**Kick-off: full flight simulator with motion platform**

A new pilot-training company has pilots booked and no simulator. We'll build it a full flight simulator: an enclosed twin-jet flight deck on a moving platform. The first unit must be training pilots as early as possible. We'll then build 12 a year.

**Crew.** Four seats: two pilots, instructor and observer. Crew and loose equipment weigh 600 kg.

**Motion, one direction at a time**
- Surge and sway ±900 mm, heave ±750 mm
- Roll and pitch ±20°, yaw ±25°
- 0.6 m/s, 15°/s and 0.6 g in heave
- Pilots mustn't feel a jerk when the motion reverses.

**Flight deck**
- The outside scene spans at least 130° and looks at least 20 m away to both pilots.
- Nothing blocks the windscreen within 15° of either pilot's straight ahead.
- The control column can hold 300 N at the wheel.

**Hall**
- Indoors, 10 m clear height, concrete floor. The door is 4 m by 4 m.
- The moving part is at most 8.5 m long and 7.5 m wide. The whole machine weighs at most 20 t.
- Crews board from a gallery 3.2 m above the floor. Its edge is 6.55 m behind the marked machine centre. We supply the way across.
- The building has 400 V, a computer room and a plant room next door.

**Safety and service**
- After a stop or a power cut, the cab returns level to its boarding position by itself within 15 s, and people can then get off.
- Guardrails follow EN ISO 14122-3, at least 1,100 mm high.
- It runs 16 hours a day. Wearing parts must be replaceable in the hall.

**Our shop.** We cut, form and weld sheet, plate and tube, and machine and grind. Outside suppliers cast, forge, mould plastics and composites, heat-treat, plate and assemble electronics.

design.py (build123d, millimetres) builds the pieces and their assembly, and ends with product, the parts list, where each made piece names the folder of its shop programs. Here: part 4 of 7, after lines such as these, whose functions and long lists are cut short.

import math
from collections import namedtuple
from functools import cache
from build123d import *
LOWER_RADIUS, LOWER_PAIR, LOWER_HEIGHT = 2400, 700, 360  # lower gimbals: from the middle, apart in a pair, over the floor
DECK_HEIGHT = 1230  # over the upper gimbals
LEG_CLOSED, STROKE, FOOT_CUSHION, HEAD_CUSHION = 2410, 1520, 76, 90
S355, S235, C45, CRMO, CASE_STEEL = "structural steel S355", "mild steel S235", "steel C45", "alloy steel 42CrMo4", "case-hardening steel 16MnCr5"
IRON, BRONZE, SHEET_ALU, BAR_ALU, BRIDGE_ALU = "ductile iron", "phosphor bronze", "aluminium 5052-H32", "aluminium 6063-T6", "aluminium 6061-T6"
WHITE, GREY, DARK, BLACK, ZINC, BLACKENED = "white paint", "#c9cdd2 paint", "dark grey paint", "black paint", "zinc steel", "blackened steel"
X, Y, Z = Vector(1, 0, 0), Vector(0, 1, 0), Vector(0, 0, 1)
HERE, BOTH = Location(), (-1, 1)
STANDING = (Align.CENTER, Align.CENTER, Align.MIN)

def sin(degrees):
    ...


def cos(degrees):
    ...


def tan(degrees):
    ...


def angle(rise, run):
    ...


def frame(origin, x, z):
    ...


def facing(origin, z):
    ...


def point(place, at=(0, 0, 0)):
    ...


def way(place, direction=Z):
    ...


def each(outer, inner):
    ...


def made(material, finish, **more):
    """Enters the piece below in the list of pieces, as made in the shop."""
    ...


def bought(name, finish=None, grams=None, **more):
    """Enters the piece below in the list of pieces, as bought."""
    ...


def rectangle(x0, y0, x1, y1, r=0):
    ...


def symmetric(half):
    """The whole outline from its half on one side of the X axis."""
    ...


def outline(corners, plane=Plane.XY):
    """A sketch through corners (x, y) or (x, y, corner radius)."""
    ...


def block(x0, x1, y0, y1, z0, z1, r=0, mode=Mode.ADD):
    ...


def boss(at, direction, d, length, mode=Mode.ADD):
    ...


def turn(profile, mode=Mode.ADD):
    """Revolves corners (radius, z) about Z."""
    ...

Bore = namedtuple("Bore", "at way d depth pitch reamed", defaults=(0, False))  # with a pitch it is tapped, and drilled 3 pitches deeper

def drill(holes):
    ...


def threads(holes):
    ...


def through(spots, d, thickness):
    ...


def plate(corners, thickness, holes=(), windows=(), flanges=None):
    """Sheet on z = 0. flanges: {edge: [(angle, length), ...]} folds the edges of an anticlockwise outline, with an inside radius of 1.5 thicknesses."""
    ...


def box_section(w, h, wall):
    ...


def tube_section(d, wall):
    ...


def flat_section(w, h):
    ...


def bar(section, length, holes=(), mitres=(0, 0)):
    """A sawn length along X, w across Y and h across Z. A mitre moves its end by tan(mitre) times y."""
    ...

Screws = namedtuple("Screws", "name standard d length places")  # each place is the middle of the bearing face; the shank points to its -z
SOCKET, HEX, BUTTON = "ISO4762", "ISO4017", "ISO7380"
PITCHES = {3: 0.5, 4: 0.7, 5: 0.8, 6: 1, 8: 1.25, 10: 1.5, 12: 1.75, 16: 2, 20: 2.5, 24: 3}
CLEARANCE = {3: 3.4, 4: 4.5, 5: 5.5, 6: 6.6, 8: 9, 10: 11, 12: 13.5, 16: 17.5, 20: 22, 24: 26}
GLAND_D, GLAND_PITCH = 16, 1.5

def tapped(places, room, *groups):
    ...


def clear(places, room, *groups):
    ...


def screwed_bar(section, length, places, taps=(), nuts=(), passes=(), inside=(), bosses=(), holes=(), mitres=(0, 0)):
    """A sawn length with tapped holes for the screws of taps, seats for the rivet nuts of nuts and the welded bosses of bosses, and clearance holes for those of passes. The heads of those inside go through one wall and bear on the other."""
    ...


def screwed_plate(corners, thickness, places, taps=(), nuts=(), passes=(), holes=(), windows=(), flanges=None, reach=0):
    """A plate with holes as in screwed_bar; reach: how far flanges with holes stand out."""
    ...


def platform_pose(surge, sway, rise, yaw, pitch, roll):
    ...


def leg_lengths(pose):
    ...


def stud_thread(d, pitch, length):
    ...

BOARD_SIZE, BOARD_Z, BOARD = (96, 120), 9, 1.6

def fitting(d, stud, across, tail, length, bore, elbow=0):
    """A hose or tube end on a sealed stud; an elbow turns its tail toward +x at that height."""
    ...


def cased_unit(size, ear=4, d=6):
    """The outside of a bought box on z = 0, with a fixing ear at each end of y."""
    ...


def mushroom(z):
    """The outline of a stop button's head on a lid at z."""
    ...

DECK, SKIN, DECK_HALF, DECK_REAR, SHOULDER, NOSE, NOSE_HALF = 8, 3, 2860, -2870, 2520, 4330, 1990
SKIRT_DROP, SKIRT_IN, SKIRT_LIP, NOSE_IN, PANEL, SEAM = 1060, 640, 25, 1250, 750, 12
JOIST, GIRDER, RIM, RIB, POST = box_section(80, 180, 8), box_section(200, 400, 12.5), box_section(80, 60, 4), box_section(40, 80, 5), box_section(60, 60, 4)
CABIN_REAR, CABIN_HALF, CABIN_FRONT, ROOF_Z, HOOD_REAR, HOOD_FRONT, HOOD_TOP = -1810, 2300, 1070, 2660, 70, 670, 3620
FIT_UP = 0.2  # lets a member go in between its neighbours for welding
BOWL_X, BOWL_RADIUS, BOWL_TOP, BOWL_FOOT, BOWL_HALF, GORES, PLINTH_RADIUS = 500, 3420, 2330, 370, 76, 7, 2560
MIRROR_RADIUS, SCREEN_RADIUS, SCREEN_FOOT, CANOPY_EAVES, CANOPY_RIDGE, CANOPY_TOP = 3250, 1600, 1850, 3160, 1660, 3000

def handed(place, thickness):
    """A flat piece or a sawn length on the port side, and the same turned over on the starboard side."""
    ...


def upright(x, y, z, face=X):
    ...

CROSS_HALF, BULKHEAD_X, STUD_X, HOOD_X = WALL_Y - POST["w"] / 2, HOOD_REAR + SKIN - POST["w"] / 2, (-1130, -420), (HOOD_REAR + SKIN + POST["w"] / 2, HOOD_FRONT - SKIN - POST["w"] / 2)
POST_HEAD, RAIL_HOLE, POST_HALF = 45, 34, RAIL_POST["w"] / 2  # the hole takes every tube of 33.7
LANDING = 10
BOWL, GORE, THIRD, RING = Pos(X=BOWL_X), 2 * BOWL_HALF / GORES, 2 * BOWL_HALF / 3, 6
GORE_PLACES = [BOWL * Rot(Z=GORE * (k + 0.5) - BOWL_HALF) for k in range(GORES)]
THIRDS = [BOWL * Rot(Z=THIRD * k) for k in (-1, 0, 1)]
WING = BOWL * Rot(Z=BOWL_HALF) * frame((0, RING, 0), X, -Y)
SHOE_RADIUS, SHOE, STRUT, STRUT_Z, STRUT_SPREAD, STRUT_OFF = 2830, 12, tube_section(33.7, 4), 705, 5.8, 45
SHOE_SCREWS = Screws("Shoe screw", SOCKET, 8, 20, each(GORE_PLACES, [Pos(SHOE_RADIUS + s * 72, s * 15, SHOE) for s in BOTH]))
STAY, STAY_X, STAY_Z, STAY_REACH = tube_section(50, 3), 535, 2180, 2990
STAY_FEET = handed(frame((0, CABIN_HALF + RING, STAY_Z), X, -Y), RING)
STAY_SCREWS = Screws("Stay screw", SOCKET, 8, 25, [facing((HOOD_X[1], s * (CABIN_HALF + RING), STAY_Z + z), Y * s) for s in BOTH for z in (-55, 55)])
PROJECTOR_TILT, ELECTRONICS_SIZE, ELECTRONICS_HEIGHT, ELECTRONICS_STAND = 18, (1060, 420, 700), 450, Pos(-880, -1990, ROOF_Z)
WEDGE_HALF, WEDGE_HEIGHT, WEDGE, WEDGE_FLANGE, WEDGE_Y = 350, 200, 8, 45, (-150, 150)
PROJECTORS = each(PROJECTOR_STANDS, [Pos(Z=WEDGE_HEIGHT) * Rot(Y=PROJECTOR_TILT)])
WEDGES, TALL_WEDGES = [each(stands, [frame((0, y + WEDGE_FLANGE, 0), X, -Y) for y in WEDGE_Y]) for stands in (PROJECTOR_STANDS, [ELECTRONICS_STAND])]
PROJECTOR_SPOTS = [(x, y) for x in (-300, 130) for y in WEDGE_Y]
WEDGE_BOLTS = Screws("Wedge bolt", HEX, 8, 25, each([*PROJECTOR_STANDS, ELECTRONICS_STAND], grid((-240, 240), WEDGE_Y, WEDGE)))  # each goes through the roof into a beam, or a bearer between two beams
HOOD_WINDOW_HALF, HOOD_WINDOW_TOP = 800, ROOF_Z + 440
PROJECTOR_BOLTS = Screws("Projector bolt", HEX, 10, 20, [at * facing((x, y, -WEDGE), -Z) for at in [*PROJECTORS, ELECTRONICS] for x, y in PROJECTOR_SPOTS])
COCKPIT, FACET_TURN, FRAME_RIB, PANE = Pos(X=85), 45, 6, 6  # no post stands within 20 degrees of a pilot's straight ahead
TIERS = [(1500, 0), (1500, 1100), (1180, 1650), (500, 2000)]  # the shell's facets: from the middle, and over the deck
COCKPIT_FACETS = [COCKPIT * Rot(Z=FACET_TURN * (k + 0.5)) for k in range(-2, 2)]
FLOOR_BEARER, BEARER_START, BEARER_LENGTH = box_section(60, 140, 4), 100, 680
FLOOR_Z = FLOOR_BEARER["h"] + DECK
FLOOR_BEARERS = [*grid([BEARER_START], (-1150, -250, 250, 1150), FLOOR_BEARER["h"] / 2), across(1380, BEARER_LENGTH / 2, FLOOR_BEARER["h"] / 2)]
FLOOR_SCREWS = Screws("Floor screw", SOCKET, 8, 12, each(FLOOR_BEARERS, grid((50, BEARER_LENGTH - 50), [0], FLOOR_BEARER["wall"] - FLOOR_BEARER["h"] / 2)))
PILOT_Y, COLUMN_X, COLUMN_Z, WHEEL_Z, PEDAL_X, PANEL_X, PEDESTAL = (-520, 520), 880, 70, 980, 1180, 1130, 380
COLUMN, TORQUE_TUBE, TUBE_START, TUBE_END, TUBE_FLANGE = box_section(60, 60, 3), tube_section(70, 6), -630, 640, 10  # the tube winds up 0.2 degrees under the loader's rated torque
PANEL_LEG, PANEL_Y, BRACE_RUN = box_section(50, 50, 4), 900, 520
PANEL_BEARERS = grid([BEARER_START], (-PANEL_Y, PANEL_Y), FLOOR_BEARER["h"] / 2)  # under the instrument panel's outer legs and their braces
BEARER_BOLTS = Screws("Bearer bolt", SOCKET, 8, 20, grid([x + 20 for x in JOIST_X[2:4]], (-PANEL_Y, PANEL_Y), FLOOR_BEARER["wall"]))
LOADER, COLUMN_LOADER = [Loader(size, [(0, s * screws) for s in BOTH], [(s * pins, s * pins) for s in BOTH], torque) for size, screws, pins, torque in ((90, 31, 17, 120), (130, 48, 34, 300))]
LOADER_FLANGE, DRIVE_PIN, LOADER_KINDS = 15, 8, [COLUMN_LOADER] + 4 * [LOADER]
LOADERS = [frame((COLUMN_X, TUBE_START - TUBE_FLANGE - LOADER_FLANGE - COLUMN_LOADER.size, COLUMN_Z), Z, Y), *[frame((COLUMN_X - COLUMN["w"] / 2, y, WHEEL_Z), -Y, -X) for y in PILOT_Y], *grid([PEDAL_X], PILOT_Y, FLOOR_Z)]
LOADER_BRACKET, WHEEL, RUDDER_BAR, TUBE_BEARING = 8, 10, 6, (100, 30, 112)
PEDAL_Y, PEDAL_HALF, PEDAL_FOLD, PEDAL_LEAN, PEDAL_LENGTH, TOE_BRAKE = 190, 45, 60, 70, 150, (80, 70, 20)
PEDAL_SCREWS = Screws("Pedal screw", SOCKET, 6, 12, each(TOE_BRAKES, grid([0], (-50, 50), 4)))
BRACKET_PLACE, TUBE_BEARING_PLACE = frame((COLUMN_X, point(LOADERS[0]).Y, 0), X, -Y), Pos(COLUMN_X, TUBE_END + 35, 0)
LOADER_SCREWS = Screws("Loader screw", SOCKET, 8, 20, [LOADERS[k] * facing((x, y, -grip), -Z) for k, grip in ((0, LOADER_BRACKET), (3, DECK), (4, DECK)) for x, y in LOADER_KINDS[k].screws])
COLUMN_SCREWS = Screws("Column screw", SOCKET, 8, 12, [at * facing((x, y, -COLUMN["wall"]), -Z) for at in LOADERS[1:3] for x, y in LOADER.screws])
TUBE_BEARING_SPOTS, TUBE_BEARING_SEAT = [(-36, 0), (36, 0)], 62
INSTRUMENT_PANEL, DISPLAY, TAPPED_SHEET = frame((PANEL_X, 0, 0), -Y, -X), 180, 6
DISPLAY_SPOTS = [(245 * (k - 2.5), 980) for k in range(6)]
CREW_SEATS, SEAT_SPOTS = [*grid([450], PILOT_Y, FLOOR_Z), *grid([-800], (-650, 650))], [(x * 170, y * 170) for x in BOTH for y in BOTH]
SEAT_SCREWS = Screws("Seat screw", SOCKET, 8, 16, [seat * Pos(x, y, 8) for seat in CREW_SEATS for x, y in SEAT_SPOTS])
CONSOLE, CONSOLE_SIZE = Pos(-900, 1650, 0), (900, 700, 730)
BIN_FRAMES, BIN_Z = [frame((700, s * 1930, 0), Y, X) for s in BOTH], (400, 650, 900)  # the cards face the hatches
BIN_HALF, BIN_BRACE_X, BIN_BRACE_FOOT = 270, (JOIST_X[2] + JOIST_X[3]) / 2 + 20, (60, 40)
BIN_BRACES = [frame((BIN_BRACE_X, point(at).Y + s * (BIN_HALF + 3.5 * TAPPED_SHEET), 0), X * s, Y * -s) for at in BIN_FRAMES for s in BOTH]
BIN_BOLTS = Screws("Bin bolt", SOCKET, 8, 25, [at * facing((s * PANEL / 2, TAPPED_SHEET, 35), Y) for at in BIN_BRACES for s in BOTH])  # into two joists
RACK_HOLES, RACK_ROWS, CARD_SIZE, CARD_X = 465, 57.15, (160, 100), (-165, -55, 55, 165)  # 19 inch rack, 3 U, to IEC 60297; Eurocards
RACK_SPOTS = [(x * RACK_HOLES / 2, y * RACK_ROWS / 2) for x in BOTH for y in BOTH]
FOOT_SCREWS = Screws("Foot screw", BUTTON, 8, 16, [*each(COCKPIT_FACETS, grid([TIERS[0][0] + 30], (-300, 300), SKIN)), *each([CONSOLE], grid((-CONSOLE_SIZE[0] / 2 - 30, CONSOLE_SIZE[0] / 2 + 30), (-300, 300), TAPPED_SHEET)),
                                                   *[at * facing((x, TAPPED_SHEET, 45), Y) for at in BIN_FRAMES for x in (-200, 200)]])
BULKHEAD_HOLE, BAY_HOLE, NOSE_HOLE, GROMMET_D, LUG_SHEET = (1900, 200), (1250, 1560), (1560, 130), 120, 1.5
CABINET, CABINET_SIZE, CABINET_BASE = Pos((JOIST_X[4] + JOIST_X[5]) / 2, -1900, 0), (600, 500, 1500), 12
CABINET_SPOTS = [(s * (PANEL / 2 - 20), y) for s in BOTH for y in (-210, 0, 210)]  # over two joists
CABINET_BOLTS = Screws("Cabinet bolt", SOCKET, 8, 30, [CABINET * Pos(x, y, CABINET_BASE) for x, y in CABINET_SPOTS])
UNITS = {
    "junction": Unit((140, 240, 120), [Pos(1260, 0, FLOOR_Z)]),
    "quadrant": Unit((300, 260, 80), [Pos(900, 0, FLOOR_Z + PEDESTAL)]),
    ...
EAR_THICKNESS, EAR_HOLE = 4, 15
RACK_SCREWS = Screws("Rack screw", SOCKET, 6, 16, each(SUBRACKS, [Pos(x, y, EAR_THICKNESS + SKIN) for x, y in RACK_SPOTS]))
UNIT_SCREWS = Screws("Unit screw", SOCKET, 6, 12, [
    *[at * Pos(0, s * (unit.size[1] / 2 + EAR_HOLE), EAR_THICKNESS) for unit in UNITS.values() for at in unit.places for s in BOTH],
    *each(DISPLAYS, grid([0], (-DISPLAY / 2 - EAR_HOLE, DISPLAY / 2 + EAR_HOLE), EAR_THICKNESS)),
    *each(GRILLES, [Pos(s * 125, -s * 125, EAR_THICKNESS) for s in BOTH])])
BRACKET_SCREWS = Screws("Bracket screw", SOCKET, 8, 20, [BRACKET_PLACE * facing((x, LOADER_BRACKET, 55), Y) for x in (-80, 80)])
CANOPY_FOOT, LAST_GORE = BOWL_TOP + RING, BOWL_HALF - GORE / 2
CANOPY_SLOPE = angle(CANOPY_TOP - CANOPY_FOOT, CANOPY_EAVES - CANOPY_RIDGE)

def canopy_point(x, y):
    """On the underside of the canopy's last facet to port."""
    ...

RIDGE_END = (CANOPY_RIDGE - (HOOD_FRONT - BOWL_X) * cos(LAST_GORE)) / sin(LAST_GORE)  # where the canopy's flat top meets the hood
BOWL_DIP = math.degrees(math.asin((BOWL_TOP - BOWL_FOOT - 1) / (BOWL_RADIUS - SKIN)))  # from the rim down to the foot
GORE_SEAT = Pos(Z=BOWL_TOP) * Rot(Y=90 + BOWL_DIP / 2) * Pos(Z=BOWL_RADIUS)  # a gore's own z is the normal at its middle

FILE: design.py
SOFFIT_Z, SOFFIT_RADIUS = BOWL_FOOT - RING, round(BOWL_RADIUS * cos(BOWL_DIP))


def on_sphere(radius, azimuth, dip):
    return Vector(cos(dip) * cos(azimuth), cos(dip) * sin(azimuth), -sin(dip)) * radius + Z * BOWL_TOP


def gore_dome(radius, half=1400):
    """A cap of a sphere about the bowl's centre, in a gore's coordinates."""
    with BuildPart() as dome:
        with Locations(Pos(Z=-BOWL_RADIUS) * Rot(Y=90)):
            Sphere(radius)
        block(-half, half, -half / 2 - 100, half / 2 + 100, -450, 10, mode=Mode.INTERSECT)
    return dome.part


@made(SHEET_ALU, WHITE)
def make_gore():
    half = GORE / 2 - angle(FIT_UP / 2, BOWL_RADIUS)
    corners = [(-half, 0), (half, 0), (half, BOWL_DIP), (-half, BOWL_DIP)]
    outside, inside = gore_dome(BOWL_RADIUS), gore_dome(BOWL_RADIUS - SKIN)
    with BuildPart() as gore:
        with BuildSketch():
            with BuildLine():
                for (a0, d0), (a1, d1) in zip(corners, corners[1:] + corners[:1]):
                    Spline(*[tuple(point(GORE_SEAT.inverse(), on_sphere(BOWL_RADIUS - SKIN, a0 + (a1 - a0) * k / 12, d0 + (d1 - d0) * k / 12)))[:2] for k in range(13)])
            make_face()
        extrude(amount=400, both=True)
        add(outside, mode=Mode.INTERSECT)
        add(inside, mode=Mode.SUBTRACT)
    return gore.part


# ---- Bars clamp the mirror film's margin all round; their screws come from outside
FILM, FILM_MARGIN, CLAMP_BAR = 1.5, 40, {**flat_section(30, 12), "r": 5}
Clamp = namedtuple("Clamp", "radius span screws")  # a bar lies on z = 0, bent about Z through its span
RIM_CLAMP, WING_CLAMP = [Clamp(MIRROR_RADIUS - CLAMP_BAR["w"] / 2 - 1, span, screws) for span, screws in ((GORE, 6), (36.5, 11))]
SOFFIT_CLAMP, CLAMP_GAP = Clamp(round(math.sqrt(MIRROR_RADIUS ** 2 - (BOWL_TOP - BOWL_FOOT) ** 2) - CLAMP_BAR["w"] / 2), GORE, 6), 0.1  # the gap in degrees
WING_CENTRE = WING * Pos(0, BOWL_TOP, RING)  # the mirror's centre, in the plane of the wing wall's inner face
RIM_CLAMPS, SOFFIT_CLAMPS = each(GORE_PLACES, [frame((0, 0, BOWL_TOP - FILM), X, -Z)]), each(GORE_PLACES, [Pos(Z=BOWL_FOOT + FILM)])
WING_CLAMPS = [at * Rot(X=over) for at, over in zip(handed(WING_CENTRE * Pos(Z=FILM) * Rot(Z=-WING_CLAMP.span / 2 - 0.25), 0), (0, 180))]
WING_RIB, WING_RIB_DIPS = 880, (7.5, 15, 22.5, 30)
WING_RIBS = [WING_CENTRE * Rot(Z=-dip) * frame((0, RING / 2, 0), X, -Y) for dip in WING_RIB_DIPS]


def clamp_spots(clamp):
    return [(clamp.radius * cos(a), clamp.radius * sin(a)) for a in [clamp.span * ((k + 0.5) / clamp.screws - 0.5) for k in range(clamp.screws)]]


def clamp_holes(clamp):
    return [hole._replace(pitch=PITCHES[hole.d]) for hole in through(clamp_spots(clamp), CLAMP_SCREWS.d, CLAMP_BAR["h"])]


RIM_SCREWS, SOFFIT_SCREWS, WING_SCREWS = [each(places, [facing((x, y, -FILM - RING), -Z) for x, y in clamp_spots(clamp)]) for clamp, places in ((RIM_CLAMP, RIM_CLAMPS), (SOFFIT_CLAMP, SOFFIT_CLAMPS), (WING_CLAMP, WING_CLAMPS))]
CLAMP_SCREWS = Screws("Mirror screw", BUTTON, 6, 20, RIM_SCREWS + SOFFIT_SCREWS + WING_SCREWS)


def holes_for_clamps(place, screws):
    return [Bore(point(at), way(at, -Z), CLEARANCE[CLAMP_SCREWS.d], CLAMP_SCREWS.length) for at in each([place.inverse()], screws)]


def clamp_bar(clamp):
    """Its rounded edge spares the film, which turns round it."""
    span = clamp.span - CLAMP_GAP
    with BuildPart() as part:
        with BuildSketch(Plane.XZ.rotated((0, 0, -span / 2))), Locations((clamp.radius, CLAMP_BAR["h"] / 2)):
            RectangleRounded(CLAMP_BAR["w"], CLAMP_BAR["h"], CLAMP_BAR["r"])
        revolve(axis=Axis.Z, revolution_arc=span)
        drill(clamp_holes(clamp))
    return part.part


@made(BAR_ALU, BLACK)
def make_rim_clamp_bar():
    return clamp_bar(RIM_CLAMP)


@made(BAR_ALU, BLACK)
def make_soffit_clamp_bar():
    return clamp_bar(SOFFIT_CLAMP)


@made(BAR_ALU, BLACK)
def make_wing_clamp_bar():
    return clamp_bar(WING_CLAMP)


def third(inner, outer, height, holes=()):
    """A third of a ring that runs round the bowl."""
    with BuildPart() as ring:
        revolve(outline(rectangle(inner, 0, outer, height), Plane.XZ.rotated((0, 0, -THIRD / 2))), Axis.Z, THIRD)
        drill(holes)
    return ring.part


@made(SHEET_ALU, WHITE)
def make_bowl_rim():
    """The canopy, welded along it, stiffens it against the film's pull."""
    return third(CANOPY_EAVES - 20, BOWL_RADIUS, RING, holes_for_clamps(THIRDS[0] * Pos(Z=BOWL_TOP), RIM_SCREWS))


@made(SHEET_ALU, WHITE)
def make_bowl_soffit():
    return third(PLINTH_RADIUS - 30, SOFFIT_RADIUS, RING, holes_for_clamps(THIRDS[0] * Pos(Z=SOFFIT_Z), SOFFIT_SCREWS))


HOOP = 4


@made(SHEET_ALU, WHITE)
def make_plinth():
    return third(PLINTH_RADIUS - HOOP, PLINTH_RADIUS, SOFFIT_Z)


@made(SHEET_ALU, BLACK)
def make_bowl_rib():
    with BuildPart() as part:
        with BuildSketch():
            with Locations((0, BOWL_TOP)):
                Circle(BOWL_RADIUS - SKIN - 0.2)
                Circle(MIRROR_RADIUS + 30, mode=Mode.SUBTRACT)
                Rectangle(BOWL_RADIUS, BOWL_TOP - BOWL_FOOT, align=(Align.MIN, Align.MAX), mode=Mode.INTERSECT)
        extrude(amount=RING)
    return part.part


@made(SHEET_ALU, BLACK)
def make_wing_rib():
    """Takes the film's pull from the wing wall into the last gore"""
    with BuildPart() as part:
        with BuildSketch():
            Circle(BOWL_RADIUS - SKIN - 0.05)
            with Locations((MIRROR_RADIUS + 20, 0)):
                Rectangle(BOWL_RADIUS - MIRROR_RADIUS, WING_RIB, align=Align.MIN, mode=Mode.INTERSECT)
        extrude(amount=RING)
    return part.part


def hip(radius):
    """On the underside of the canopy, where two facets meet."""
    return radius, CANOPY_FOOT + (CANOPY_EAVES - radius * cos(GORE / 2)) * tan(CANOPY_SLOPE) - 0.3


SUCTION_PORT, PUMP_GLAND = facing((2770, 480, 0), -Z), facing((2440, 200, 0), -Z)  # on the port wing wall: behind the mirror film, and ahead of it
WING_HOLES = [Bore(point(at), Z, GLAND_D, RING, GLAND_PITCH) for at in (SUCTION_PORT, PUMP_GLAND)]


EDGE_FLANGE = 45  # stands proud along the bowl's rear edge, with holes for the lifting shackles
SHACKLE_HOLES = through([((BOWL_RADIUS + 20) * cos(dip), BOWL_TOP - (BOWL_RADIUS + 20) * sin(dip)) for dip in (1, 2.5, 33)], 18, RING)


def wing_wall(holes=()):
    inner, eaves, out = (CABIN_HALF + 2) / sin(BOWL_HALF), CANOPY_EAVES / cos(GORE / 2), BOWL_RADIUS + EDGE_FLANGE
    foot = math.sqrt(out ** 2 - (BOWL_TOP - SOFFIT_Z) ** 2)
    with BuildPart() as wall:
        with BuildSketch():
            with BuildLine():
                edge = Polyline((out, BOWL_TOP), (out, CANOPY_FOOT), (eaves, CANOPY_FOOT), hip(inner), (inner, 0), (PLINTH_RADIUS, 0), (PLINTH_RADIUS, SOFFIT_Z), (foot, SOFFIT_Z))
                RadiusArc(edge @ 0, edge @ 1, out)
            make_face()
        extrude(amount=RING, dir=Z)
        drill([*SHACKLE_HOLES, *holes_for_clamps(WING, WING_SCREWS[:WING_CLAMP.screws]), *holes])
    return wall.part


@made(SHEET_ALU, WHITE)
def make_wing_wall():
    return wing_wall()


@made(SHEET_ALU, WHITE)
def make_port_wing_wall():
    return wing_wall(WING_HOLES)


NIPPLE, VACUUM_HOSE = 35, 12


@bought("push-in fitting for hose 12, straight, M16x1.5 with seal", "nickel", 35, material="brass C360", threads=stud_thread(GLAND_D, GLAND_PITCH, 8))
def make_suction_fitting():
    return fitting(GLAND_D, 8, 22, 20, NIPPLE, 10)


@bought("cable gland M16x1.5, for 4 to 8", "nickel", 20, material="brass C360", threads=stud_thread(GLAND_D, GLAND_PITCH, 8))
def make_cable_gland():
    return fitting(GLAND_D, 8, 20, 19, 22, 7.5)


BOWL_FOOT_PLACE = frame(point(WING, (PLINTH_RADIUS - 50, 0, 0)) - X * RING, Y, X)


@made(SHEET_ALU, WHITE)
def make_walkway_end():
    return plate(rectangle(0, 0, 360, SOFFIT_Z), RING)


@made(SHEET_ALU, BLACK)
def make_rafter():
    top, foot = hip(CANOPY_RIDGE / cos(GORE / 2) + 2), hip(CANOPY_EAVES + 40)
    return plate([(foot[0] - 215, CANOPY_FOOT), (foot[0], CANOPY_FOOT), foot, top, (top[0], top[1] - 95)], RING)


def facet_between(low, high):
    """On a sloping facet from (distance, height) low to high: x across, y up the slope, z outward."""
    return frame((low[0], 0, low[1]), Y, (high[1] - low[1], 0, low[0] - high[0]))


def facet_outline(low, high, turn_by, side=0, end=0, r=0):
    """side, end: how far inside the facet's edges it runs."""
    slope = math.dist(low, high)
    half = lambda y: (low[0] + (high[0] - low[0]) * y / slope) * tan(turn_by / 2) - side
    return [(-half(end), end, r), (half(end), end, r), (half(slope - end), slope - end, r), (-half(slope - end), slope - end, r)]


CANOPY_LINE = (CANOPY_EAVES, CANOPY_FOOT), (CANOPY_RIDGE, CANOPY_TOP)
CANOPY_FACETS = each(GORE_PLACES, [facet_between(*CANOPY_LINE)])
RIDGE = [(BOWL_X + CANOPY_RIDGE / cos(GORE / 2) * cos(GORE * (k + 0.5)), CANOPY_RIDGE / cos(GORE / 2) * sin(GORE * (k + 0.5))) for k in range(4)]


@made(SHEET_ALU, WHITE)
def make_canopy_facet():
    return plate(facet_outline(*CANOPY_LINE, GORE), SKIN)


@made(SHEET_ALU, WHITE)
def make_canopy_filler():
    side = CABIN_HALF - 2 * SKIN
    corners = [RIDGE[-1], (BOWL_X + side / tan(BOWL_HALF), side), (HOOD_FRONT, side), (HOOD_FRONT, RIDGE_END)]
    return plate([tuple(point(CANOPY_FACETS[-1].inverse(), canopy_point(x, y)))[:2] for x, y in corners], SKIN)


@made(SHEET_ALU, WHITE)
def make_canopy_top():
    return plate([(HOOD_FRONT, 0), (BOWL_X + CANOPY_RIDGE, 0), *RIDGE[:-1], (HOOD_FRONT, RIDGE_END)], HOOP)


SCREEN, SCREEN_RIM, SCREEN_TOP, SCREEN_JOINT, CEMENT = 6, 60, CANOPY_TOP - 10, 690, 0.16
SCREEN_SPANS = [(-BOWL_RADIUS, -SCREEN_JOINT), (CEMENT - SCREEN_JOINT, SCREEN_JOINT - CEMENT), (SCREEN_JOINT, BOWL_RADIUS)]
COLLAR_Z, COLLAR_BEND = CANOPY_TOP - SCREEN_RIM, 60
SCREEN_SPHERE = math.hypot(SCREEN_RADIUS, COLLAR_Z - BOWL_TOP)  # just inside the mirror's focus: the scene stands some 30 m off
SCREEN_SCREWS = Screws("Screen screw", BUTTON, 5, 12, [Rot(Z=a) * facing((SCREEN_RADIUS + SCREEN, 0, 25), X) for a in (-22, -7, 7, 22)])
SCREENS = ("Starboard screen", "Middle screen", "Port screen")
SCREEN_RIMS = [Rot(Z=THIRD * k) * Pos(Z=COLLAR_Z) for k in (-1, 0, 1)]
SCREEN_RIM_HOLES = [Bore(point(at, -Z * SCREEN), way(at, -Z), SCREEN_SCREWS.d, HOOP + 2, PITCHES[SCREEN_SCREWS.d]) for at in SCREEN_SCREWS.places]
SCREEN_HOLES = [[Bore(point(at, Z), way(at, -Z), 6.5, SCREEN + 4) for at in each([rim], SCREEN_SCREWS.places)] for rim in SCREEN_RIMS]  # wide, to let the acrylic grow


@made(SHEET_ALU, BLACK)
def make_screen_rim():
    hoop = third(SCREEN_RADIUS - HOOP, SCREEN_RADIUS, SCREEN_RIM)
    with BuildPart() as rim:
        add(hoop)
        drill(SCREEN_RIM_HOLES)
    return rim.part


def screen_dome(wall):
    """A sphere about the mirror's centre, with a collar for the rim; wall: how far outside the screen's inner face it runs."""
    with BuildPart() as dome:
        with BuildSketch(Plane.XZ.rotated((0, 0, -90))) as section:
            with Locations((0, BOWL_TOP)):
                Circle(SCREEN_SPHERE + wall)
                Rectangle(SCREEN_RADIUS + wall, SCREEN_SPHERE, align=Align.MIN)
                Rectangle(BOWL_RADIUS, SCREEN_RADIUS, align=(Align.MIN, Align.CENTER), mode=Mode.INTERSECT)
            fillet(section.vertices().sort_by_distance((SCREEN_RADIUS, COLLAR_Z))[0], COLLAR_BEND - wall)
        revolve(axis=Axis.Z, revolution_arc=180)
    return dome.part


def screen_third(k):
    """The back-projection screen is formed hot in thirds, which are cemented and polished into one shell"""
    outside, inside = screen_dome(SCREEN), screen_dome(0)
    with BuildPart() as screen:
        add(outside)
        block(SCREEN_RADIUS * cos(BOWL_HALF), BOWL_RADIUS, *SCREEN_SPANS[k], SCREEN_FOOT, SCREEN_TOP, mode=Mode.INTERSECT)
        add(inside, mode=Mode.SUBTRACT)
        drill(SCREEN_HOLES[k])
    return screen.part


@made("acrylic", "white plastic")
def make_starboard_screen():
    return screen_third(0)


@made("acrylic", "white plastic")
def make_middle_screen():
    return screen_third(1)


@made("acrylic", "white plastic")
def make_port_screen():
    return screen_third(2)


def film_room(inset):
    """The shell between the mirror and the inner edge of its margins, so far inside the film's outer face."""
    apex = inset / sin(BOWL_HALF)
    with BuildPart() as room:
        with BuildSketch(Plane.XZ.rotated((0, 0, -90))):
            Circle(MIRROR_RADIUS + FILM - inset)
            Circle(MIRROR_RADIUS - FILM_MARGIN - inset, mode=Mode.SUBTRACT)
            with Locations((0, -inset)):
                Rectangle(BOWL_RADIUS, BOWL_TOP - BOWL_FOOT - 2 * inset, align=(Align.MIN, Align.MAX), mode=Mode.INTERSECT)
        revolve(axis=Axis.Z, revolution_arc=180)
        for s in BOTH:
            split(bisect_by=Plane((apex, 0, 0), z_dir=(sin(BOWL_HALF), s * cos(BOWL_HALF), 0)))
    return room.part


@bought("aluminised polyester mirror film, 0.05 thick", "chrome", 1200, material="PET", flexible=True)
def make_mirror_film():
    """Its margins are sealed with glue and clamped to rim, soffit and wing walls, which are welded tight to the gores; 22 mbar of vacuum in that chamber draw it to a sphere. Drawn 1.5 thick"""
    outside, inside = film_room(0), film_room(FILM)
    with BuildPart() as film:
        add(outside)
        add(inside, mode=Mode.SUBTRACT)
        drill(holes_for_clamps(BOWL * Pos(Z=BOWL_TOP), CLAMP_SCREWS.places))
    return film.part


Strut = namedtuple("Strut", "place length mitre boss boss_mitre")


def strut(side):
    """A strut stands on the shoe and passes through a boss on the bowl."""
    foot = Vector(SHOE_RADIUS, side * 45, SHOE)
    base = on_sphere(BOWL_RADIUS, side * STRUT_SPREAD, math.degrees(math.asin((BOWL_TOP - STRUT_Z) / BOWL_RADIUS)))
    normal, chord = base - Z * BOWL_TOP, base - foot
    hinge = chord.cross(normal)
    along = chord.normalized().rotate(Axis((0, 0, 0), hinge), math.degrees(math.asin(STRUT_OFF / chord.length)))
    out = hinge.cross(along)
    return Strut(frame(foot, along, along.cross(Z)), round(chord.dot(along)) + 35, -along.get_angle(Z), frame(base, out, -hinge), out.get_angle(normal))


STRUTS = [strut(side) for side in BOTH]


@made(BAR_ALU, WHITE)
def make_strut():
    return bar(STRUT, STRUTS[0].length, mitres=(STRUTS[0].mitre, 0))


STRUT_BOSS = {"type": "round", "d": 60}
BOSS_HOLE = Bore((STRUT_OFF, STRUT_BOSS["d"] / 2, 0), -Y, RAIL_HOLE, STRUT_BOSS["d"])


@made(BAR_ALU, WHITE)
def make_strut_boss():
    return bar(STRUT_BOSS, STRUT_OFF + 28, [BOSS_HOLE], (STRUTS[0].boss_mitre, 0))


@made(SHEET_ALU, WHITE)
def make_strut_shoe():
    return screwed_plate(rectangle(SHOE_RADIUS - 85, -100, SHOE_RADIUS + 85, 100, 15), SHOE, GORE_PLACES[:1], passes=[SHOE_SCREWS])


STAY_FOOT = Vector(STAY_X, CABIN_HALF + RING, STAY_Z)
STAY_RUN = point(WING, (STAY_REACH, STAY_Z, 0)) - STAY_FOOT


@made(BAR_ALU, WHITE)
def make_stay():
    heading = angle(STAY_RUN.Y, STAY_RUN.X)
    return bar(STAY, STAY_RUN.length, mitres=(heading - 90, 90 + heading - BOWL_HALF))


@made(SHEET_ALU, WHITE)
def make_stay_foot():
    return screwed_plate(rectangle(STAY_X - 60, -75, HOOD_X[1] + 25, 75, 15), RING, STAY_FEET[:1], passes=[STAY_SCREWS])


def wedge(height, place):
    bend = 2.5 * WEDGE
    top = [(x, height - bend / cos(PROJECTOR_TILT) - x * tan(PROJECTOR_TILT)) for x in (WEDGE_HALF, -WEDGE_HALF)]
    return screwed_plate([(-WEDGE_HALF, bend), (WEDGE_HALF, bend), *top], WEDGE, [place], passes=[WEDGE_BOLTS, PROJECTOR_BOLTS], flanges={edge: [(90, WEDGE_FLANGE)] for edge in (0, 2)}, reach=60)


@made(SHEET_ALU, BLACK)
def make_projector_wedge():
    return wedge(WEDGE_HEIGHT, WEDGES[0])


@made(S355, BLACK)
def make_tall_wedge():
    return wedge(ELECTRONICS_HEIGHT, TALL_WEDGES[0])


PROJECTOR_THREADS = [Bore((x, y, 0), Z, 10, 20, PITCHES[10]) for x, y in PROJECTOR_SPOTS]
PROJECTOR_HALF, LENS_D, LENS_LENGTH, LENS_PITCH, LENS_Z = 400, 125, 110, 135, 320
LENSES = [(PROJECTOR_HALF, k * LENS_PITCH, LENS_Z) for k in (-1, 0, 1)]  # side by side: all three beams pass between the roof and the hood's front


@bought("three-tube calligraphic projector head", "#26282b paint", 150000, material="steel", threads=threads(PROJECTOR_THREADS))
def make_projector():
    with BuildPart() as projector:
        block(-PROJECTOR_HALF, PROJECTOR_HALF, -210, 210, 0, 600, 25)
        block(-PROJECTOR_HALF, 100, -190, 190, 600, 760, 25)
        for lens in LENSES:
            boss(lens, X, LENS_D, LENS_LENGTH)
        drill(PROJECTOR_THREADS)
    return projector.part


BOOT_REAR, BOOT_HALF, BOOT_TOP, BOOT_HEM, BOOT_SLACK, CLOTH = -330, HOOD_WINDOW_HALF + 60, HOOD_WINDOW_TOP + 50, 40, 15, 2
CUFF_D, CUFF_LENGTH, TIE_BAND, TIE_WIDTH, TIE_SQUEEZE = LENS_D + 2 * CLOTH, 12, 1.8, 7.6, 0.2
CUFFS = each(PROJECTORS, [frame(Vector(lens) + X * BOOT_SLACK, Z, -X) for lens in LENSES])


def boot_room(inset):
    with BuildPart() as room:
        block(BOOT_REAR + inset, HOOD_REAR - inset, inset - BOOT_HALF, BOOT_HALF - inset, ROOF_Z, BOOT_TOP - inset)
        with Locations(*PROJECTORS):
            Box(2 * (PROJECTOR_HALF + BOOT_SLACK + inset), 2 * (210 + BOOT_SLACK + inset), 2000, mode=Mode.SUBTRACT)
    return room.part


@bought("light-tight bellows of coated fabric with lens cuffs and a self-adhesive hem", "black plastic", 1500, material="fabric")
def make_lens_boot():
    """Keeps the hall's light and dust out of the projectors' window"""
    outside, inside = boot_room(0), boot_room(CLOTH)
    with BuildPart() as boot:
        add(outside)
        add(inside, mode=Mode.SUBTRACT)
        block(HOOD_REAR - CLOTH, HOOD_REAR, BOOT_HEM - BOOT_HALF, BOOT_HALF - BOOT_HEM, ROOF_Z, BOOT_TOP - BOOT_HEM, mode=Mode.SUBTRACT)
        for cuff in CUFFS:
            boss(point(cuff), way(cuff, Z), CUFF_D, CUFF_LENGTH)
        drill([Bore(point(at, lens), way(at, X), LENS_D, LENS_LENGTH) for at in PROJECTORS for lens in LENSES])
    return boot.part


@bought("releasable cable tie 7.6 x 450", "black plastic", 6, material="nylon PA6")
def make_cuff_tie():
    """Clamps a cuff of the boot on its lens"""
    inside = CUFF_D / 2 - TIE_SQUEEZE
    with BuildPart() as tie:
        turn(rectangle(inside, 0, inside + TIE_BAND, TIE_WIDTH))
        block(inside + TIE_BAND / 2, inside + 8, -6, 6, -1, TIE_WIDTH + 1)
    return tie.part


@bought("supplies and deflection amplifiers for three projector heads, 3 x 230 V 1500 W", DARK, 150000, material="steel", threads=threads(PROJECTOR_THREADS))
def make_projector_electronics():
    x, y, high = ELECTRONICS_SIZE
    with BuildPart() as cabinet:
        block(-x / 2, x / 2, -y / 2, y / 2, 0, high, 10)
        drill(PROJECTOR_THREADS)
    return cabinet.part


# ======================================================================== Flight deck and instructor's room
RIB_SIDE = FRAME_RIB / 2 / cos(FACET_TURN / 2)
COCKPIT_WALLS, WINDOW_FRAMES, CROWNS = [each(COCKPIT_FACETS, [facet_between(*TIERS[k:k + 2])]) for k in range(3)]


@made(SHEET_ALU, DARK)
def make_cockpit_rib():
    outer = [(TIERS[0][0] + 8, 0), (TIERS[1][0] + 8, TIERS[1][1] + 2), (TIERS[2][0] + 6, TIERS[2][1] + 6), (TIERS[3][0] + 18, TIERS[3][1])]
    inner = [(TIERS[3][0] - 100, TIERS[3][1]), (TIERS[3][0] - 100, TIERS[3][1] - 15), (TIERS[3][0] - 40, TIERS[3][1] - 40), (TIERS[2][0] - 40, TIERS[2][1] - 40), (TIERS[1][0] - 55, TIERS[1][1] - 15), (TIERS[0][0] - 55, 0)]
    return plate([(out / cos(FACET_TURN / 2), z) for out, z in outer + inner], FRAME_RIB)


@made(SHEET_ALU, GREY)
def make_cockpit_wall():
    half = TIERS[0][0] * tan(FACET_TURN / 2) - RIB_SIDE
    return screwed_plate(rectangle(-half, 2.5 * SKIN, half, TIERS[1][1]), SKIN, COCKPIT_WALLS[2:3], passes=[FOOT_SCREWS], flanges={0: [(90, 40)]}, reach=40)


@made(SHEET_ALU, GREY)
def make_window_frame():
    return plate(facet_outline(*TIERS[1:3], FACET_TURN, RIB_SIDE), SKIN, windows=[facet_outline(*TIERS[1:3], FACET_TURN, 55, 50, 40)])


@made("acrylic", "clear")
def make_window_pane():
    return plate(facet_outline(*TIERS[1:3], FACET_TURN, 30, 25, 60), PANE)


@made(SHEET_ALU, GREY)
def make_cockpit_crown():
    return plate(facet_outline(*TIERS[2:4], FACET_TURN, RIB_SIDE), SKIN)


def cockpit_plan(out):
    return symmetric([(out / cos(FACET_TURN / 2) * cos(FACET_TURN * k), out / cos(FACET_TURN / 2) * sin(FACET_TURN * k)) for k in range(3)])


@made(SHEET_ALU, GREY)
def make_cockpit_top():
    plan = cockpit_plan(TIERS[3][0])
    return screwed_plate([*plan, *[(-FRAME_RIB / 2, plan[end][1]) for end in (-1, 0)]], RING, [COCKPIT * Pos(Z=TIERS[3][1])], taps=[UNIT_SCREWS])


@made(BAR_ALU, GREY)
def make_floor_bearer():
    return screwed_bar(FLOOR_BEARER, BEARER_LENGTH, FLOOR_BEARERS[:1], inside=[FLOOR_SCREWS])


@made(BAR_ALU, GREY)
def make_panel_bearer():
    return screwed_bar(FLOOR_BEARER, PANEL_X + PANEL_LEG["w"] - BEARER_START, PANEL_BEARERS[:1], inside=[BEARER_BOLTS])


def pin_holes(kind, depth, face=HERE, into=Z):
    """Reamed for the drive pins on a loader's face."""
    return [Bore(point(face, spot), way(face, into), DRIVE_PIN, depth, reamed=True) for spot in kind.pins]


COCKPIT_FLOOR = COCKPIT * Pos(Z=FLOOR_BEARER["h"])
FLOOR_PINS = [hole for at in LOADERS[3:] for hole in pin_holes(LOADER, DECK, COCKPIT_FLOOR.inverse() * at, -Z)]


@made(SHEET_ALU, DARK)
def make_cockpit_floor():
    x = COLUMN_X - point(COCKPIT).X
    return screwed_plate(cockpit_plan(TIERS[0][0] - 125), DECK, [COCKPIT_FLOOR], taps=[SEAT_SCREWS, UNIT_SCREWS], passes=[LOADER_SCREWS],
                         holes=FLOOR_PINS + through([tuple(point(COCKPIT.inverse() * at))[:2] for at in FLOOR_SCREWS.places + BEARER_BOLTS.places], 15, DECK), windows=[rectangle(x - 55, y - 36, x + 55, y + 36, 6) for y in PILOT_Y])


PEDESTAL_PLACE = frame((0, 0, FLOOR_Z + PEDESTAL), X, -Z)


@made(SHEET_ALU, DARK)
def make_centre_pedestal():
    """Its top props the instrument panel's middle leg."""
    half, leg = 215, [(90, PEDESTAL - 2.5 * TAPPED_SHEET)]
    return screwed_plate(rectangle(450, -half, PANEL_X, half), TAPPED_SHEET, [PEDESTAL_PLACE], taps=[UNIT_SCREWS], flanges={0: leg, 2: leg})


PANEL_HALF = PANEL_Y + PANEL_LEG["w"] / 2


@made(BAR_ALU, DARK)
def make_panel_leg():
    return bar(PANEL_LEG, TIERS[1][1] - FLOOR_Z)


@made(BAR_ALU, DARK)
def make_panel_brace():
    return bar(PANEL_LEG, BRACE_RUN / cos(45), mitres=(-45, 45))

@made(SHEET_ALU, DARK)
def make_instrument_panel():
    """Its top is folded back as the glareshield."""
    half = DISPLAY / 2 + 1
    return screwed_plate(rectangle(-PANEL_HALF, 720, PANEL_HALF, 1140), TAPPED_SHEET, [INSTRUMENT_PANEL], taps=[UNIT_SCREWS],
                         windows=[rectangle(x - half, y - half, x + half, y + half, 3) for x, y in DISPLAY_SPOTS], flanges={2: [(90, 160)]})


@bought("flight instrument display, 24 V 90 W", "black plastic", 12000, material="aluminium")
def make_display():
    half = DISPLAY / 2
    with BuildPart() as display:
        block(-half, half, -half, half, -DISPLAY, 0, 6)
        block(-half - 15, half + 15, -half - 28, half + 28, 0, EAR_THICKNESS, 8)
        drill(through([(0, s * (half + EAR_HOLE)) for s in BOTH], CLEARANCE[6], EAR_THICKNESS))
    return display.part


LOADER_NAME, COLUMN_LOADER_NAME = [f"control loading servo actuator with torque sensor and driver, 230 V {watts} W, {kind.torque} N m" for kind, watts in ((LOADER, 400), (COLUMN_LOADER, 1000))]


def case_threads(kind):
    return [Bore((x, y, 0), Z, 8, 18, PITCHES[8]) for x, y in kind.screws]


def output_threads(kind):
    return [Bore((x, y, 0), -Z, 8, LOADER_FLANGE, PITCHES[8]) for x, y in kind.screws]


def drive_pins(kind, out):
    r = DRIVE_PIN / 2 - 0.01
    for x, y in kind.pins:
        boss((x, y, 0), out, 2 * r, 5)
        with Locations(facing(Vector(x, y) + out * 5, out)):
            Cone(r, r - 1, 1, align=STANDING)


def loader_case(kind):
    half = kind.size / 2
    with BuildPart() as case:
        block(-half, half, -half, half, 0, kind.size, 10)
        drive_pins(kind, -Z)
        drill([Bore((0, 0, kind.size), -Z, 40.1, 60), *case_threads(kind)])
    return case.part


def loader_output(kind):
    with BuildPart() as output:
        boss((0, 0, 0), -Z, kind.size - 6, LOADER_FLANGE - 0.5)
        boss((0, 0, 0), -Z, 40, LOADER_FLANGE + 60)
        drive_pins(kind, Z)
        drill(output_threads(kind))
    return output.part


@bought(LOADER_NAME, BLACK, 4200, material="aluminium", threads=threads(case_threads(LOADER)))
def make_loader_case():
    return loader_case(LOADER)


@bought(LOADER_NAME, "ground steel", 1200, material="steel", threads=threads(output_threads(LOADER)))
def make_loader_output():
    return loader_output(LOADER)


@bought(COLUMN_LOADER_NAME, BLACK, 11000, material="aluminium", threads=threads(case_threads(COLUMN_LOADER)))
def make_column_loader_case():
    return loader_case(COLUMN_LOADER)


@bought(COLUMN_LOADER_NAME, "ground steel", 2000, material="steel", threads=threads(output_threads(COLUMN_LOADER)))
def make_column_loader_output():
    return loader_output(COLUMN_LOADER)


BRACKET_PINS, FLANGE_PINS = pin_holes(COLUMN_LOADER, LOADER_BRACKET, BRACKET_PLACE.inverse() * LOADERS[0], -Z), pin_holes(COLUMN_LOADER, TUBE_FLANGE)


@made(S355, BLACK)
def make_loader_bracket():
    return screwed_plate(rectangle(-100, 2.5 * LOADER_BRACKET, 100, COLUMN_Z + COLUMN_LOADER.size / 2), LOADER_BRACKET, [BRACKET_PLACE], passes=[LOADER_SCREWS, BRACKET_SCREWS], holes=BRACKET_PINS, flanges={0: [(90, 60)]}, reach=70)


@made(S355, BLACK)
def make_torque_tube():
    return bar(TORQUE_TUBE, TUBE_END - TUBE_START)


@made(S235, BLACK)
def make_tube_flange():
    with BuildPart() as flange:
        boss((0, 0, 0), Z, COLUMN_LOADER.size - 2, TUBE_FLANGE)
        drill(FLANGE_PINS + through(COLUMN_LOADER.screws, CLEARANCE[8], TUBE_FLANGE))
    return flange.part


JOURNAL_BORE, JOURNAL_D, JOURNAL, JOURNAL_SPIGOT_D, JOURNAL_SPIGOT = 34, 33.9, 60, TORQUE_TUBE["d"] - 2 * TORQUE_TUBE["wall"] - 0.6, 15
JOURNAL_END = [(JOURNAL_D / 2 - 1, JOURNAL), (JOURNAL_D / 2, JOURNAL - 1), (JOURNAL_D / 2, TUBE_FLANGE), (TORQUE_TUBE["d"] / 2, TUBE_FLANGE)]
SPIGOT_END = [(JOURNAL_SPIGOT_D / 2 - 1, -JOURNAL_SPIGOT), (JOURNAL_SPIGOT_D / 2, 1 - JOURNAL_SPIGOT), (JOURNAL_SPIGOT_D / 2, 0), (TORQUE_TUBE["d"] / 2, 0)]


@made(S355, BLACK)
def make_tube_journal():
    with BuildPart() as journal:
        turn([(0, -JOURNAL_SPIGOT), *SPIGOT_END, *reversed(JOURNAL_END), (0, JOURNAL)])
    return journal.part


COLUMN_FOOT = 22  # over the torque tube's axis: it is notched to sit on the tube
COLUMNS = [upright(COLUMN_X, y, COLUMN_Z + COLUMN_FOOT) for y in PILOT_Y]
COLUMN_NOTCH = Bore((-COLUMN_FOOT, COLUMN["w"] / 2, 0), -Y, TORQUE_TUBE["d"], COLUMN["w"])
COLUMN_PINS = pin_holes(LOADER, COLUMN["wall"], COLUMNS[0].inverse() * LOADERS[1], -Z)


@made(S355, BLACK)
def make_control_column():
    return screwed_bar(COLUMN, WHEEL_Z + 60 - COLUMN_Z - COLUMN_FOOT, COLUMNS[:1], inside=[COLUMN_SCREWS], holes=[*COLUMN_PINS, COLUMN_NOTCH])


TUBE_BEARING_HOLES = [Bore((0, TUBE_BEARING[1] / 2, COLUMN_Z), -Y, JOURNAL_BORE, TUBE_BEARING[1], reamed=True), *[Bore((x, y, 0), Z, CLEARANCE[8], TUBE_BEARING_SEAT) for x, y in TUBE_BEARING_SPOTS],
                      *[Bore((x, y, TUBE_BEARING[2]), -Z, 15, TUBE_BEARING[2] - TUBE_BEARING_SEAT) for x, y in TUBE_BEARING_SPOTS]]


@made(BRONZE, "bronze")
def make_tube_bearing():
    x, y, high = TUBE_BEARING
    with BuildPart() as part:
        block(-x / 2, x / 2, -y / 2, y / 2, 0, high)
        drill(TUBE_BEARING_HOLES)
    return part.part


WHEEL_PINS, RUDDER_PINS = pin_holes(LOADER, WHEEL), pin_holes(LOADER, RUDDER_BAR)


@made(SHEET_ALU, BLACK)
def make_control_wheel():
    horn = [(45, -55, 20), (165, -25, 55), (165, 130, 14), (133, 130, 14), (133, 5, 25), (50, 0, 15), (45, 55, 20)]
    return plate([*horn, *[(-x, y, r) for x, y, r in reversed(horn)]], WHEEL, WHEEL_PINS + through(LOADER.screws, CLEARANCE[8], WHEEL))


@made(S355, BLACK)
def make_rudder_bar():
    """Each pedal travels 95 each way."""
    inner, outer, pedal = PEDAL_Y - PEDAL_HALF, PEDAL_Y + PEDAL_HALF, [(PEDAL_LEAN, PEDAL_LENGTH)]
    holes = [*RUDDER_PINS, *through(LOADER.screws, CLEARANCE[8], RUDDER_BAR), *[Bore(point(at), way(at, -Z), PEDAL_SCREWS.d, PEDAL_SCREWS.length) for at in PEDAL_SCREWS.places]]
    return plate(symmetric([(40, inner), (PEDAL_FOLD, inner), (PEDAL_FOLD, outer), (-45, outer)]), RUDDER_BAR, holes, flanges={1: pedal, 5: pedal})


@bought("toe brake pad with force sensor, 500 N, 24 V", "black plastic", 300, material="aluminium")
def make_toe_brake():
    return cased_unit(TOE_BRAKE)


@bought("flight crew seat with harness", "#2c3a55 paint", 55000, material="aluminium")
def make_crew_seat():
    with BuildPart() as seat:
        block(-200, 200, -200, 200, 0, 8, 20)
        block(-110, 110, -110, 110, 8, 340, 30)
        extrude(outline([(-230, 330, 30), (230, 330, 30), (230, 450, 45), (-130, 440, 40), (-220, 1200, 40), (-320, 1190, 40)], Plane.XZ), 230, both=True)
        for s in BOTH:
            block(-230, 120, s * 245 - 25, s * 245 + 25, 620, 670, 20)
        drill(through(SEAT_SPOTS, CLEARANCE[8], 8))
    return seat.part


CONSOLE_PLACE = CONSOLE * frame((0, 0, CONSOLE_SIZE[2]), X, -Z)


@made(SHEET_ALU, GREY)
def make_instructor_desk():
    x, y, leg = CONSOLE_SIZE[0] / 2 - 2.5 * TAPPED_SHEET, CONSOLE_SIZE[1] / 2, [(90, CONSOLE_SIZE[2] - 5 * TAPPED_SHEET), (-90, 45)]
    room = (-x - 60, -y, 0), (x + 60, y, CONSOLE_SIZE[2])
    return plate(rectangle(-x, -y, x, y), TAPPED_SHEET, tapped([CONSOLE_PLACE], room, UNIT_SCREWS) + clear([CONSOLE_PLACE], room, FOOT_SCREWS), flanges={1: leg, 3: leg})


SUBRACK = (446, 132, 180)


@made(SHEET_ALU, GREY)
def make_card_bin():
    x, y = SUBRACK[0] / 2 + 1, SUBRACK[1] / 2 + 1
    return screwed_plate(rectangle(-BIN_HALF, 2.5 * TAPPED_SHEET, BIN_HALF, BIN_Z[-1] + 130), TAPPED_SHEET, BIN_FRAMES[:1], taps=[RACK_SCREWS], passes=[FOOT_SCREWS],
                         windows=[rectangle(-x, z - y, x, z + y, 2) for z in BIN_Z], flanges={edge: [(90, 60)] for edge in (0, 1, 3)}, reach=60)


@made(SHEET_ALU, GREY)
def make_bin_brace():
    """An A-frame, welded to each side of a card bin."""
    (wide, flange), bend, top = BIN_BRACE_FOOT, 2.5 * TAPPED_SHEET, BIN_Z[-1] + 60
    leg = [(30, top - 200, 15), ((PANEL - wide) / 2, bend), ((PANEL + wide) / 2, bend), (100, top, 15)]
    return screwed_plate([*leg, *[(-x, *rest) for x, *rest in reversed(leg)]], TAPPED_SHEET, BIN_BRACES[:1], passes=[BIN_BOLTS], flanges={edge: [(90, flange)] for edge in (1, 5)}, reach=flange)


@bought("19 inch subrack 3 U with card guides, bus backplane and supply, 24 V 60 W", "aluminium", 6500, material="aluminium")
def make_subrack():
    x, y, deep = SUBRACK[0] / 2, SUBRACK[1] / 2, SUBRACK[2]
    with BuildPart() as rack:
        block(-x, x, -y, y, -deep, 0)
        block(-RACK_HOLES / 2 - 9, RACK_HOLES / 2 + 9, -y, y, 0, EAR_THICKNESS)
        block(10 - x, x - 10, 2 - CARD_SIZE[1] / 2, CARD_SIZE[1] / 2 - 2, -CARD_SIZE[0] - 12, EAR_THICKNESS, mode=Mode.SUBTRACT)
        for slot in CARD_X:
            block(slot, slot + BOARD, -CARD_SIZE[1] / 2, CARD_SIZE[1] / 2, EAR_THICKNESS - CARD_SIZE[0], EAR_THICKNESS, mode=Mode.SUBTRACT)
            block(slot + 1, slot + 7.5, -14, 14, -CARD_SIZE[0] - 12, 3.5 - CARD_SIZE[0])  # the backplane's socket, 2 x 10 at 2.54
            block(slot + 2.6, slot + 5.9, -12, 12, -CARD_SIZE[0] - 2, 3.5 - CARD_SIZE[0], mode=Mode.SUBTRACT)
        drill(through(RACK_SPOTS, CLEARANCE[6], EAR_THICKNESS))
    return rack.part


@made(SHEET_ALU, "aluminium")
def make_card_cover():
    x, y = RACK_HOLES / 2 + 9, SUBRACK[1] / 2
    return plate(rectangle(-x, -y, x, y, 3), SKIN, through(RACK_SPOTS, CLEARANCE[6], SKIN), [rectangle(slot + 20, -40, slot + 28, 40, 2) for slot in CARD_X])


@made("FR4", "green")
def make_interface_card():
    """Reads cockpit switches and drives lamps for the digital bus."""
    return plate(rectangle(0, 0, *CARD_SIZE), BOARD)


def unit_with(name, *shapes):
    """A bought box with what stands on it: blocks (x0, x1, y0, y1, z0, z1) or turned outlines."""
    case = cased_unit(UNITS[name].size)
    with BuildPart() as unit:
        add(case)
        for shape in shapes:
            turn(shape) if isinstance(shape, list) else block(*shape)
    return unit.part


@bought("power supply cabinet on a base plate, with breakers, safety relay, contactors and sound amplifiers, 400 V 32 A in, 230 V and 24 V 60 A out", GREY, 240000, material="steel")
def make_power_cabinet():
    x, y, high = CABINET_SIZE[0] / 2, CABINET_SIZE[1] / 2, CABINET_SIZE[2]
    with BuildPart() as cabinet:
        block(-x, x, -y, y, 0, high, 6)
        block(-x - 72, x + 72, -y, y, 0, CABINET_BASE, 6)
        drill(through(CABINET_SPOTS, CLEARANCE[CABINET_BOLTS.d], CABINET_BASE))
    return cabinet.part


@bought("terminal box with glands, fuses and keyed connectors, 230 V and 24 V 30 A", GREY, 3500, material="steel")
def make_junction_box():
    return unit_with("junction")


@bought("throttle quadrant with flap, speed brake and gear levers, steering tiller and their position sensors, 24 V 10 W", "black plastic", 25000, material="aluminium")
def make_throttle_quadrant():
    levers = [(0, -45, 220, 35), (0, 45, 220, 35), (-40, -108, 170, 15), (40, 108, 170, 15), (120, -60, 150, 12), (-120, 0, 110, 50)]  # x, y, height, half the grip
    return unit_with("quadrant", *[shape for x, y, high, grip in levers for shape in ((x - 8, x + 8, y - 4, y + 4, 80, high), (x - 18, x + 18, y - grip, y + grip, high, high + 30))])


@bought("guard lock with holding magnet 500 N, open without current, and safety sensor, two channels, 24 V 6 W", "yellow plastic", 450, material="steel")
def make_gate_lock():
    return unit_with("gate lock")


@bought("emergency door release button under a break cover, with fixing lugs, 2 NC, 24 V", "green plastic", 160, material="ABS")
def make_escape_release():
    return unit_with("release", (-24, 24, -24, 24, 45, 50))


@bought("escape ladder 6 m of wire rope with two snap hooks, rolled in its box", "red paint", 16000, material="steel")
def make_escape_ladder():
    return unit_with("ladder", (-104, 104, -229, 229, 270, 304, 8))


@bought("bulkhead lamp, maintained, with its own emergency battery for 3 h, 24 V 15 W", "white plastic", 1200, material="PC")
def make_emergency_lamp():
    return unit_with("lamp")


@bought("overhead switch panel, 24 V 40 W", DARK, 18000, material="aluminium")
def make_overhead_panel():
    return unit_with("overhead", *[(x - 25, x + 25, -220, 220, 60, 68) for x in (-90, 0, 90)])


@bought("emergency stop station with fixing lugs, 2 NC, 24 V", "red plastic", 140, material="ABS")
def make_stop_button():
    return unit_with("stop", mushroom(UNITS["stop"].size[2]))


@bought("touch screen 19 inch on a stand, 24 V 40 W", "black plastic", 9000, material="ABS")
def make_touch_screen():
    return unit_with("touch", (0, 40, -40, 40, 40, 250), (-50, 0, -210, 210, 90, 430))


@bought("loudspeaker in a box, 8 ohm 60 W", "black plastic", 6000, material="ABS")
def make_loudspeaker():
    return unit_with("speaker", [(60, 150), (85, 150), (85, 156), (75, 156)])


@bought("floor shaker, 4 ohm 200 W", BLACK, 9000, material="steel")
def make_shaker():
    return unit_with("shaker")


@bought("three-axis acceleration sensor, 2 g, 24 V", "aluminium", 300, material="aluminium")
def make_accelerometer():
    return unit_with("accelerometer")


@bought("smoke sensor, 24 V", "white plastic", 200, material="ABS")
def make_smoke_detector():
    return unit_with("smoke", [(0, 45), (40, 45), (30, 60), (0, 60)])


@bought("vacuum pump with regulator on rubber mounts, 230 V 250 W", "blue paint", 22000, material="aluminium")
def make_vacuum_pump():
    return unit_with("vacuum")


@bought("fire extinguishing bottle 12 kg on its stand", "red paint", 24000, material="steel")
def make_extinguisher():
    return unit_with("extinguisher", [(0, 40), (100, 40), (100, 680, 70), (25, 680), (25, 780), (0, 780)])


@bought("inductive safety sensor, range 8, two channels, 24 V", "yellow plastic", 120, material="ABS")
def make_door_switch():
    return unit_with("door switch")


@bought("door stop for the floor", "black plastic", 300, material="PA6")
def make_door_stop():
    return unit_with("door stop")


def grommet(bore):
    r = GROMMET_D / 2
    with BuildPart() as part:
        turn([(bore / 2, -4), (r + 4, -4), (r + 4, 0), (r, 0), (r, DECK), (r + 4, DECK), (r + 4, DECK + 4), (bore / 2, DECK + 4)])
    return part.part


@bought("grommet for a hole of 120 in 8 sheet, bore 104", "black rubber", 70, material="rubber EPDM")
def make_grommet():
    return grommet(104)


@bought("blind grommet for a hole of 120 in 8 sheet", "black rubber", 150, material="rubber EPDM")
def make_blind_grommet():
    return grommet(0)


@bought("ring lug M8 for 10 mm2", "tin", 5, material="copper")
def make_earth_lug():
    with BuildPart() as lug:
        block(-8, 20, -8, 8, 0, LUG_SHEET, 6)
        boss((14, 0, 4.2), X, 8, 14)
        drill(through([(0, 0)], 8.4, LUG_SHEET))
    return lug.part


@bought("heavy-duty multipole connector with hood and cable clamp, keyed, 400 V 35 A", GREY, 1500, material="aluminium")
def make_bundle_connector():
    return unit_with("connector")


# ======================================================================== Drawbridge on the building's wall, raised; and the air conditioner
BRIDGE_X, BRIDGE_LENGTH, BRIDGE_TAIL, BRIDGE_HALF, BRIDGE_SEAT, BRIDGE_HEAD, BRIDGE_NOSE = -6550, 3650, 70, 315, 130, 20, 6
WALL_POST, WALL_POST_LENGTH, STRINGER, RUNG = box_section(150, 150, 6), 770, box_section(60, 120, 4), box_section(30, 60, 4)
PARKED_DECK = LOWER_HEIGHT + round(math.sqrt(LEG_CLOSED ** 2 - leg_lengths(platform_pose(0, 0, 0, 0, 0, 0))[0] ** 2)) + DECK_HEIGHT
BRIDGE = Pos(BRIDGE_X, 0, PARKED_DECK + LANDING + BRIDGE_NOSE + STRINGER["h"] / 2)  # on its hinge; lowered, it rests on the parked cab's landing, in line with the gate
DRIVE_FEET, DRIVE_SPOTS = [(x * 100, y * 150) for x in BOTH for y in BOTH], [(x * 32, z * 32) for x in BOTH for z in BOTH]
DRIVE_BOLTS = Screws("Drive bolt", HEX, 16, 40, [BRIDGE * Pos(x, y, 20 - BRIDGE_SEAT) for x, y in DRIVE_FEET])
STRINGER_BOLTS = Screws("Stringer bolt", SOCKET, 16, 25, [BRIDGE * facing((x, s * (BRIDGE_HALF + STRINGER["wall"]), z), Y * s) for s in BOTH for x, z in DRIVE_SPOTS])
STRINGER_Y, RUNG_Z = [s * (BRIDGE_HALF + STRINGER["w"] / 2) for s in BOTH], (130, 900, 1850, 3130, 3480, BRIDGE_LENGTH - RUNG["h"] / 2)
STRINGERS = [BRIDGE * upright(0, y, -BRIDGE_TAIL, X * -y) for y in STRINGER_Y]
BRIDGE_FLOOR_START, TOE_BOARD = 85, 100  # the floor begins at the drive's case
BRIDGE_SHEET = (BRIDGE_LENGTH - BRIDGE_FLOOR_START) / 2
BRIDGE_RAIL, BRIDGE_RAIL_HEIGHT, BRIDGE_RAIL_LENGTH, KNEE_HEIGHT = tube_section(48.3, 5), 1080, 1600, 590  # 1100 over the floor, to EN ISO 14122-3
OUTER_RAIL_Z, INNER_RAIL_Z = 1880, 160
BRIDGE_RAIL_PATH = [(STRINGER["h"] / 2, 0), (-BRIDGE_RAIL_HEIGHT, 0), (-BRIDGE_RAIL_HEIGHT, BRIDGE_RAIL_LENGTH), (STRINGER["h"] / 2, BRIDGE_RAIL_LENGTH)]
RAIL_SOCKET = (70, 80)  # as deep as the stringer, so that a leg's lever bears on both its flanges
BRIDGE_RAIL_Y = [s * (BRIDGE_HALF + STRINGER["w"] + RAIL_SOCKET[0] / 2) for s in BOTH]
RAIL_SOCKETS = [frame((0, y, start + along), Y * s, X) for y in BRIDGE_RAIL_Y for start in (INNER_RAIL_Z, OUTER_RAIL_Z) for along, s in ((0, 1), (BRIDGE_RAIL_LENGTH, -1))]
SOCKET_SCREWS = Screws("Rail socket screw", SOCKET, 8, RAIL_SOCKET[1], [facing((0, RAIL_SOCKET[1] / 2, 0), Y)])
BRIDGE_FLAG, BRIDGE_SWITCH_SIZE = flat_section(40, 6), (40, 60, BRIDGE_SEAT - BRIDGE_TAIL - 3)  # the flag stands over the switch only when the bridge is fully up
BRIDGE_SWITCH = Pos(-130, STRINGER_Y[1], -BRIDGE_SEAT)
SWITCH_SCREWS = Screws("Bridge switch screw", SOCKET, 6, 16, [BRIDGE_SWITCH * Pos(0, s * (BRIDGE_SWITCH_SIZE[1] / 2 + EAR_HOLE), EAR_THICKNESS) for s in BOTH])
WALL_FOOT, WALL_TIE_Z = -BRIDGE_SEAT - BRIDGE_HEAD - WALL_POST_LENGTH, -700
WALL_POSTS = [upright(0, s * BRIDGE_HALF, WALL_FOOT) for s in BOTH]


@made(S355, WHITE)
def make_wall_post():
    return screwed_bar(WALL_POST, WALL_POST_LENGTH, WALL_POSTS, taps=[PACK_SCREWS])


@made(S355, WHITE)
def make_wall_tie():
    return bar(RIM, 2 * BRIDGE_HALF - WALL_POST["w"])
